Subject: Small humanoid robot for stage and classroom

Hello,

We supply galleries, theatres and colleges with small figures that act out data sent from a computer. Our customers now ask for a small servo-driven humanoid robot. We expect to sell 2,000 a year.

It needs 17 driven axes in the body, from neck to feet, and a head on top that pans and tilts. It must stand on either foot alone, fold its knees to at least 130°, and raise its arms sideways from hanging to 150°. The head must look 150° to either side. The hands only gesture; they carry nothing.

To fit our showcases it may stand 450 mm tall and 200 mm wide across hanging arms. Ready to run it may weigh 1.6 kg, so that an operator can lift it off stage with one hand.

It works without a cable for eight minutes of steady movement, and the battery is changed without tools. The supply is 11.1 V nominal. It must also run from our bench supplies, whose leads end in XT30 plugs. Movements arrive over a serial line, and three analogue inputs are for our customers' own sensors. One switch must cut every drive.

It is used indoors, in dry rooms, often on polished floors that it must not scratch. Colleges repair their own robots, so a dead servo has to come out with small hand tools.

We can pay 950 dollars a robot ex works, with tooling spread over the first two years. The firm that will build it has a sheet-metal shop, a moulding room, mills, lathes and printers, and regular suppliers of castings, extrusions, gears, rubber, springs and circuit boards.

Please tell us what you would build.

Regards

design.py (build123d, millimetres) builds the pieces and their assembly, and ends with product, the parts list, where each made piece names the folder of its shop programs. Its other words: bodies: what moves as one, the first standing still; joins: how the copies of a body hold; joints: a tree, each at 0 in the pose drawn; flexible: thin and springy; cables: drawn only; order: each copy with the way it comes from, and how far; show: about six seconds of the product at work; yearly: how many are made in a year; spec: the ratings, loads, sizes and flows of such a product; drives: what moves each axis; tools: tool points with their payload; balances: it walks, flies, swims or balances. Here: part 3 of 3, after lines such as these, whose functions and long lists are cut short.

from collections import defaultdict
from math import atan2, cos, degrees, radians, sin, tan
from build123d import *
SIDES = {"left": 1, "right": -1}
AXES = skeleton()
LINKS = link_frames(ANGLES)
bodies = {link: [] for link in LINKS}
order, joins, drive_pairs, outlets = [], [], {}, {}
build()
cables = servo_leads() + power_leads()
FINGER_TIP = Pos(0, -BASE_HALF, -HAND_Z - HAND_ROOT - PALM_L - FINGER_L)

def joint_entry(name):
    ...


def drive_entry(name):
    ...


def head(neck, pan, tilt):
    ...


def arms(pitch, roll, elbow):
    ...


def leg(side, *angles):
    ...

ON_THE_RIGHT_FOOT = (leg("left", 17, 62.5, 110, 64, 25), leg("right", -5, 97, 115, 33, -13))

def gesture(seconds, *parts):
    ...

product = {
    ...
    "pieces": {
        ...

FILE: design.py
        "Switch": {"bought": "miniature toggle switch for boards, on-off, 3 A 30 V DC", "material": "steel", "finish": "nickel", "grams": 4},
        "Power header": {"bought": "XT30PW-M keyed socket, 15 A, 30 A peak", "material": "PA6", "finish": "#d9b21e plastic", "grams": 1.2},
        "Power plug": {"bought": "XT30U-F keyed plug with sheath, 15 A, 30 A peak", "material": "PA6", "finish": "#d9b21e plastic", "grams": 1.2},
        "Servo header": {"bought": "pin header 3 x 11, 2.54 mm, 3 A a pin", "material": "PBT-GF30", "finish": "black plastic", "grams": 1.9},
        "Arm header": {"bought": "pin header 3 x 4, 2.54 mm, 3 A a pin", "material": "PBT-GF30", "finish": "black plastic", "grams": 0.7},
        "Servo plug": {"bought": "keyed servo plug, J type, three poles, 2.54 mm, 3 A", "material": "PA6", "finish": "black plastic", "grams": 0.4},
        "Head header": {"bought": "JST PH header B3B-PH-K, 2 A", "material": "PA6", "finish": "white plastic", "grams": 0.2},
        "Head plug": {"bought": "JST PH keyed plug PHR-3, 2 A", "material": "PA6", "finish": "white plastic", "grams": 0.2},
        "Serial header": {"bought": "JST GH keyed header SM03B-GHS-TB, side entry, 1 A", "material": "PA6", "finish": "white plastic", "grams": 0.1},
        "Sensor header": {"bought": "JST GH keyed header BM05B-GHS-TBT, top entry, 1 A", "material": "PA6", "finish": "white plastic", "grams": 0.1},
        "Horn screw": {"bought": "flanged pan tapping screw 2.6 x 6, flange 7", "material": "steel", "finish": "nickel", "grams": 0.5,
                       "threads": [{"male": True, "d": 2.6, "pitch": -0.9, "from": [0, 0, 0], "to": [0, 0, -6]}]},
        "Case screw": {"bought": "TAPPING 1.7x30", "finish": "blackened steel"},
        "Cheek screw": {"bought": "TAPPING 2x8"},
        "Guide screw": {"bought": "TAPPING 2x10", "finish": "blackened steel"},
        "Tapping screw": {"bought": "TAPPING 2x6"},
        "Hood screw": {"bought": "TAPPING 2x5", "finish": "blackened steel"},
        # The machine screws below are bought with a dry locking patch, which their standard names leave out
        "Sole screw": {"bought": "ISO10642 M2x4"},
        "Cross screw": {"bought": "ISO10642 M2x6"},
        "Frame screw": {"bought": "ISO7045 M2x3"},
        "Pack screw": {"bought": "ISO7045 M2x4"},
        "Base screw": {"bought": "ISO7045 M2x6"},
        "Knee screw": {"bought": "ISO7045 M2x8"},
        "Tab screw": {"bought": "ISO7045 M3x6", "finish": "blackened steel"},
        "Button screw": {"bought": "ISO7380 M3x5"},
        "Bush screw": {"bought": "ISO7380 M3x6"},
    },
    "bodies": bodies,
    "joins": joins,
    "joints": [joint_entry(name) for name in AXES],
    "drives": [drive_entry(name) for name in AXES],
    "tools": [{"on": f"Hand {side}-1", "at": list((LINKS[f"{side} forearm"] * FINGER_TIP).position), "payload_kg": 0} for side in SIDES],  # they carry nothing
    "balances": True,
    # Rails
    #   11.1 V from the LiPo pack (25 A): 17 x 0.25 + 0.25 for the head = 4.5 A at work, and 17 x 1.2 + 1 = 21.4 A with every servo stalled.
    #     That peak is borne by the 1.3 mm2 silicone lead (22 A), plug J1 (30 A peak), MOSFET Q1 (60 A, 2 milliohm) and the board's planes.
    #     The plug-in 15 A blade fuse F1 passes it as a pulse, holds both legs stalled, and opens on a shorted lead.
    #     The pack lasts about ten minutes of hard work. It is unplugged, unlatched and changed or charged without a tool; J1 also takes a 12 V supply's lead.
    #     Its own board balances the cells, and cuts off on overcharge, deep discharge, a short circuit or heat.
    #   The toggle SW1 is the stop. It feeds the logic (0.1 A), and only the logic can hold Q1 on, so it cuts every drive.
    #     The processor judges the pack's charge by its voltage between gestures, while the servos only hold: at 10.5 V it lights the red lamp and lowers
    #     the robot into its crouch, and at 9.9 V it turns Q1 off. During a gesture it turns Q1 off after a second under 9 V.
    #   6 V, 2 A: step-down converter U4 behind Q1, for the two head servos (0.8 A each at stall).
    #   5 V, 0.1 A: regulator U3, for processor, motion memory and the three analogue inputs on J8. The computer's serial link J7 is reached from below.
    #     Its input has 10 kilohm in series, so that the computer cannot feed the logic while the toggle is off, and a 100 kilohm pull-up for when it is unplugged.
    # Drives: each servo holds its motor, H-bridge and potentiometer, and has no brake. Its three-core lead (0.2 mm2, 3 A; 1.2 A at stall)
    #   brings ground, supply and pulse from its place in CHANNELS: legs and neck from J2, arms from J3 and J4. The head's 2 mm plugs fit only J5 and J6.
    #   Each pulse output has 1 kilohm in series.
    "cables": cables,
    "order": order,
    "show": [
        gesture(1.2, head(-20, -50, 45), arms(25, 45, -20), *ON_THE_RIGHT_FOOT),
        gesture(1.1, head(20, 45, 100), arms(35, 135, 35), *ON_THE_RIGHT_FOOT, leg("left", 17, 96, 127, 47, 25)),
        gesture(1.1, head(0, -30, 70), arms(25, 45, -20), *ON_THE_RIGHT_FOOT),
        gesture(1.4, head(0, 0, 115), arms(140, 30, -75), leg("left", -11, 81, 121, 47, -2), leg("right", 25, 86, 85, 6, 17)),
        gesture(1.2),
    ],
    "spec": {"grams": 1390, "volts": 11.1},
}
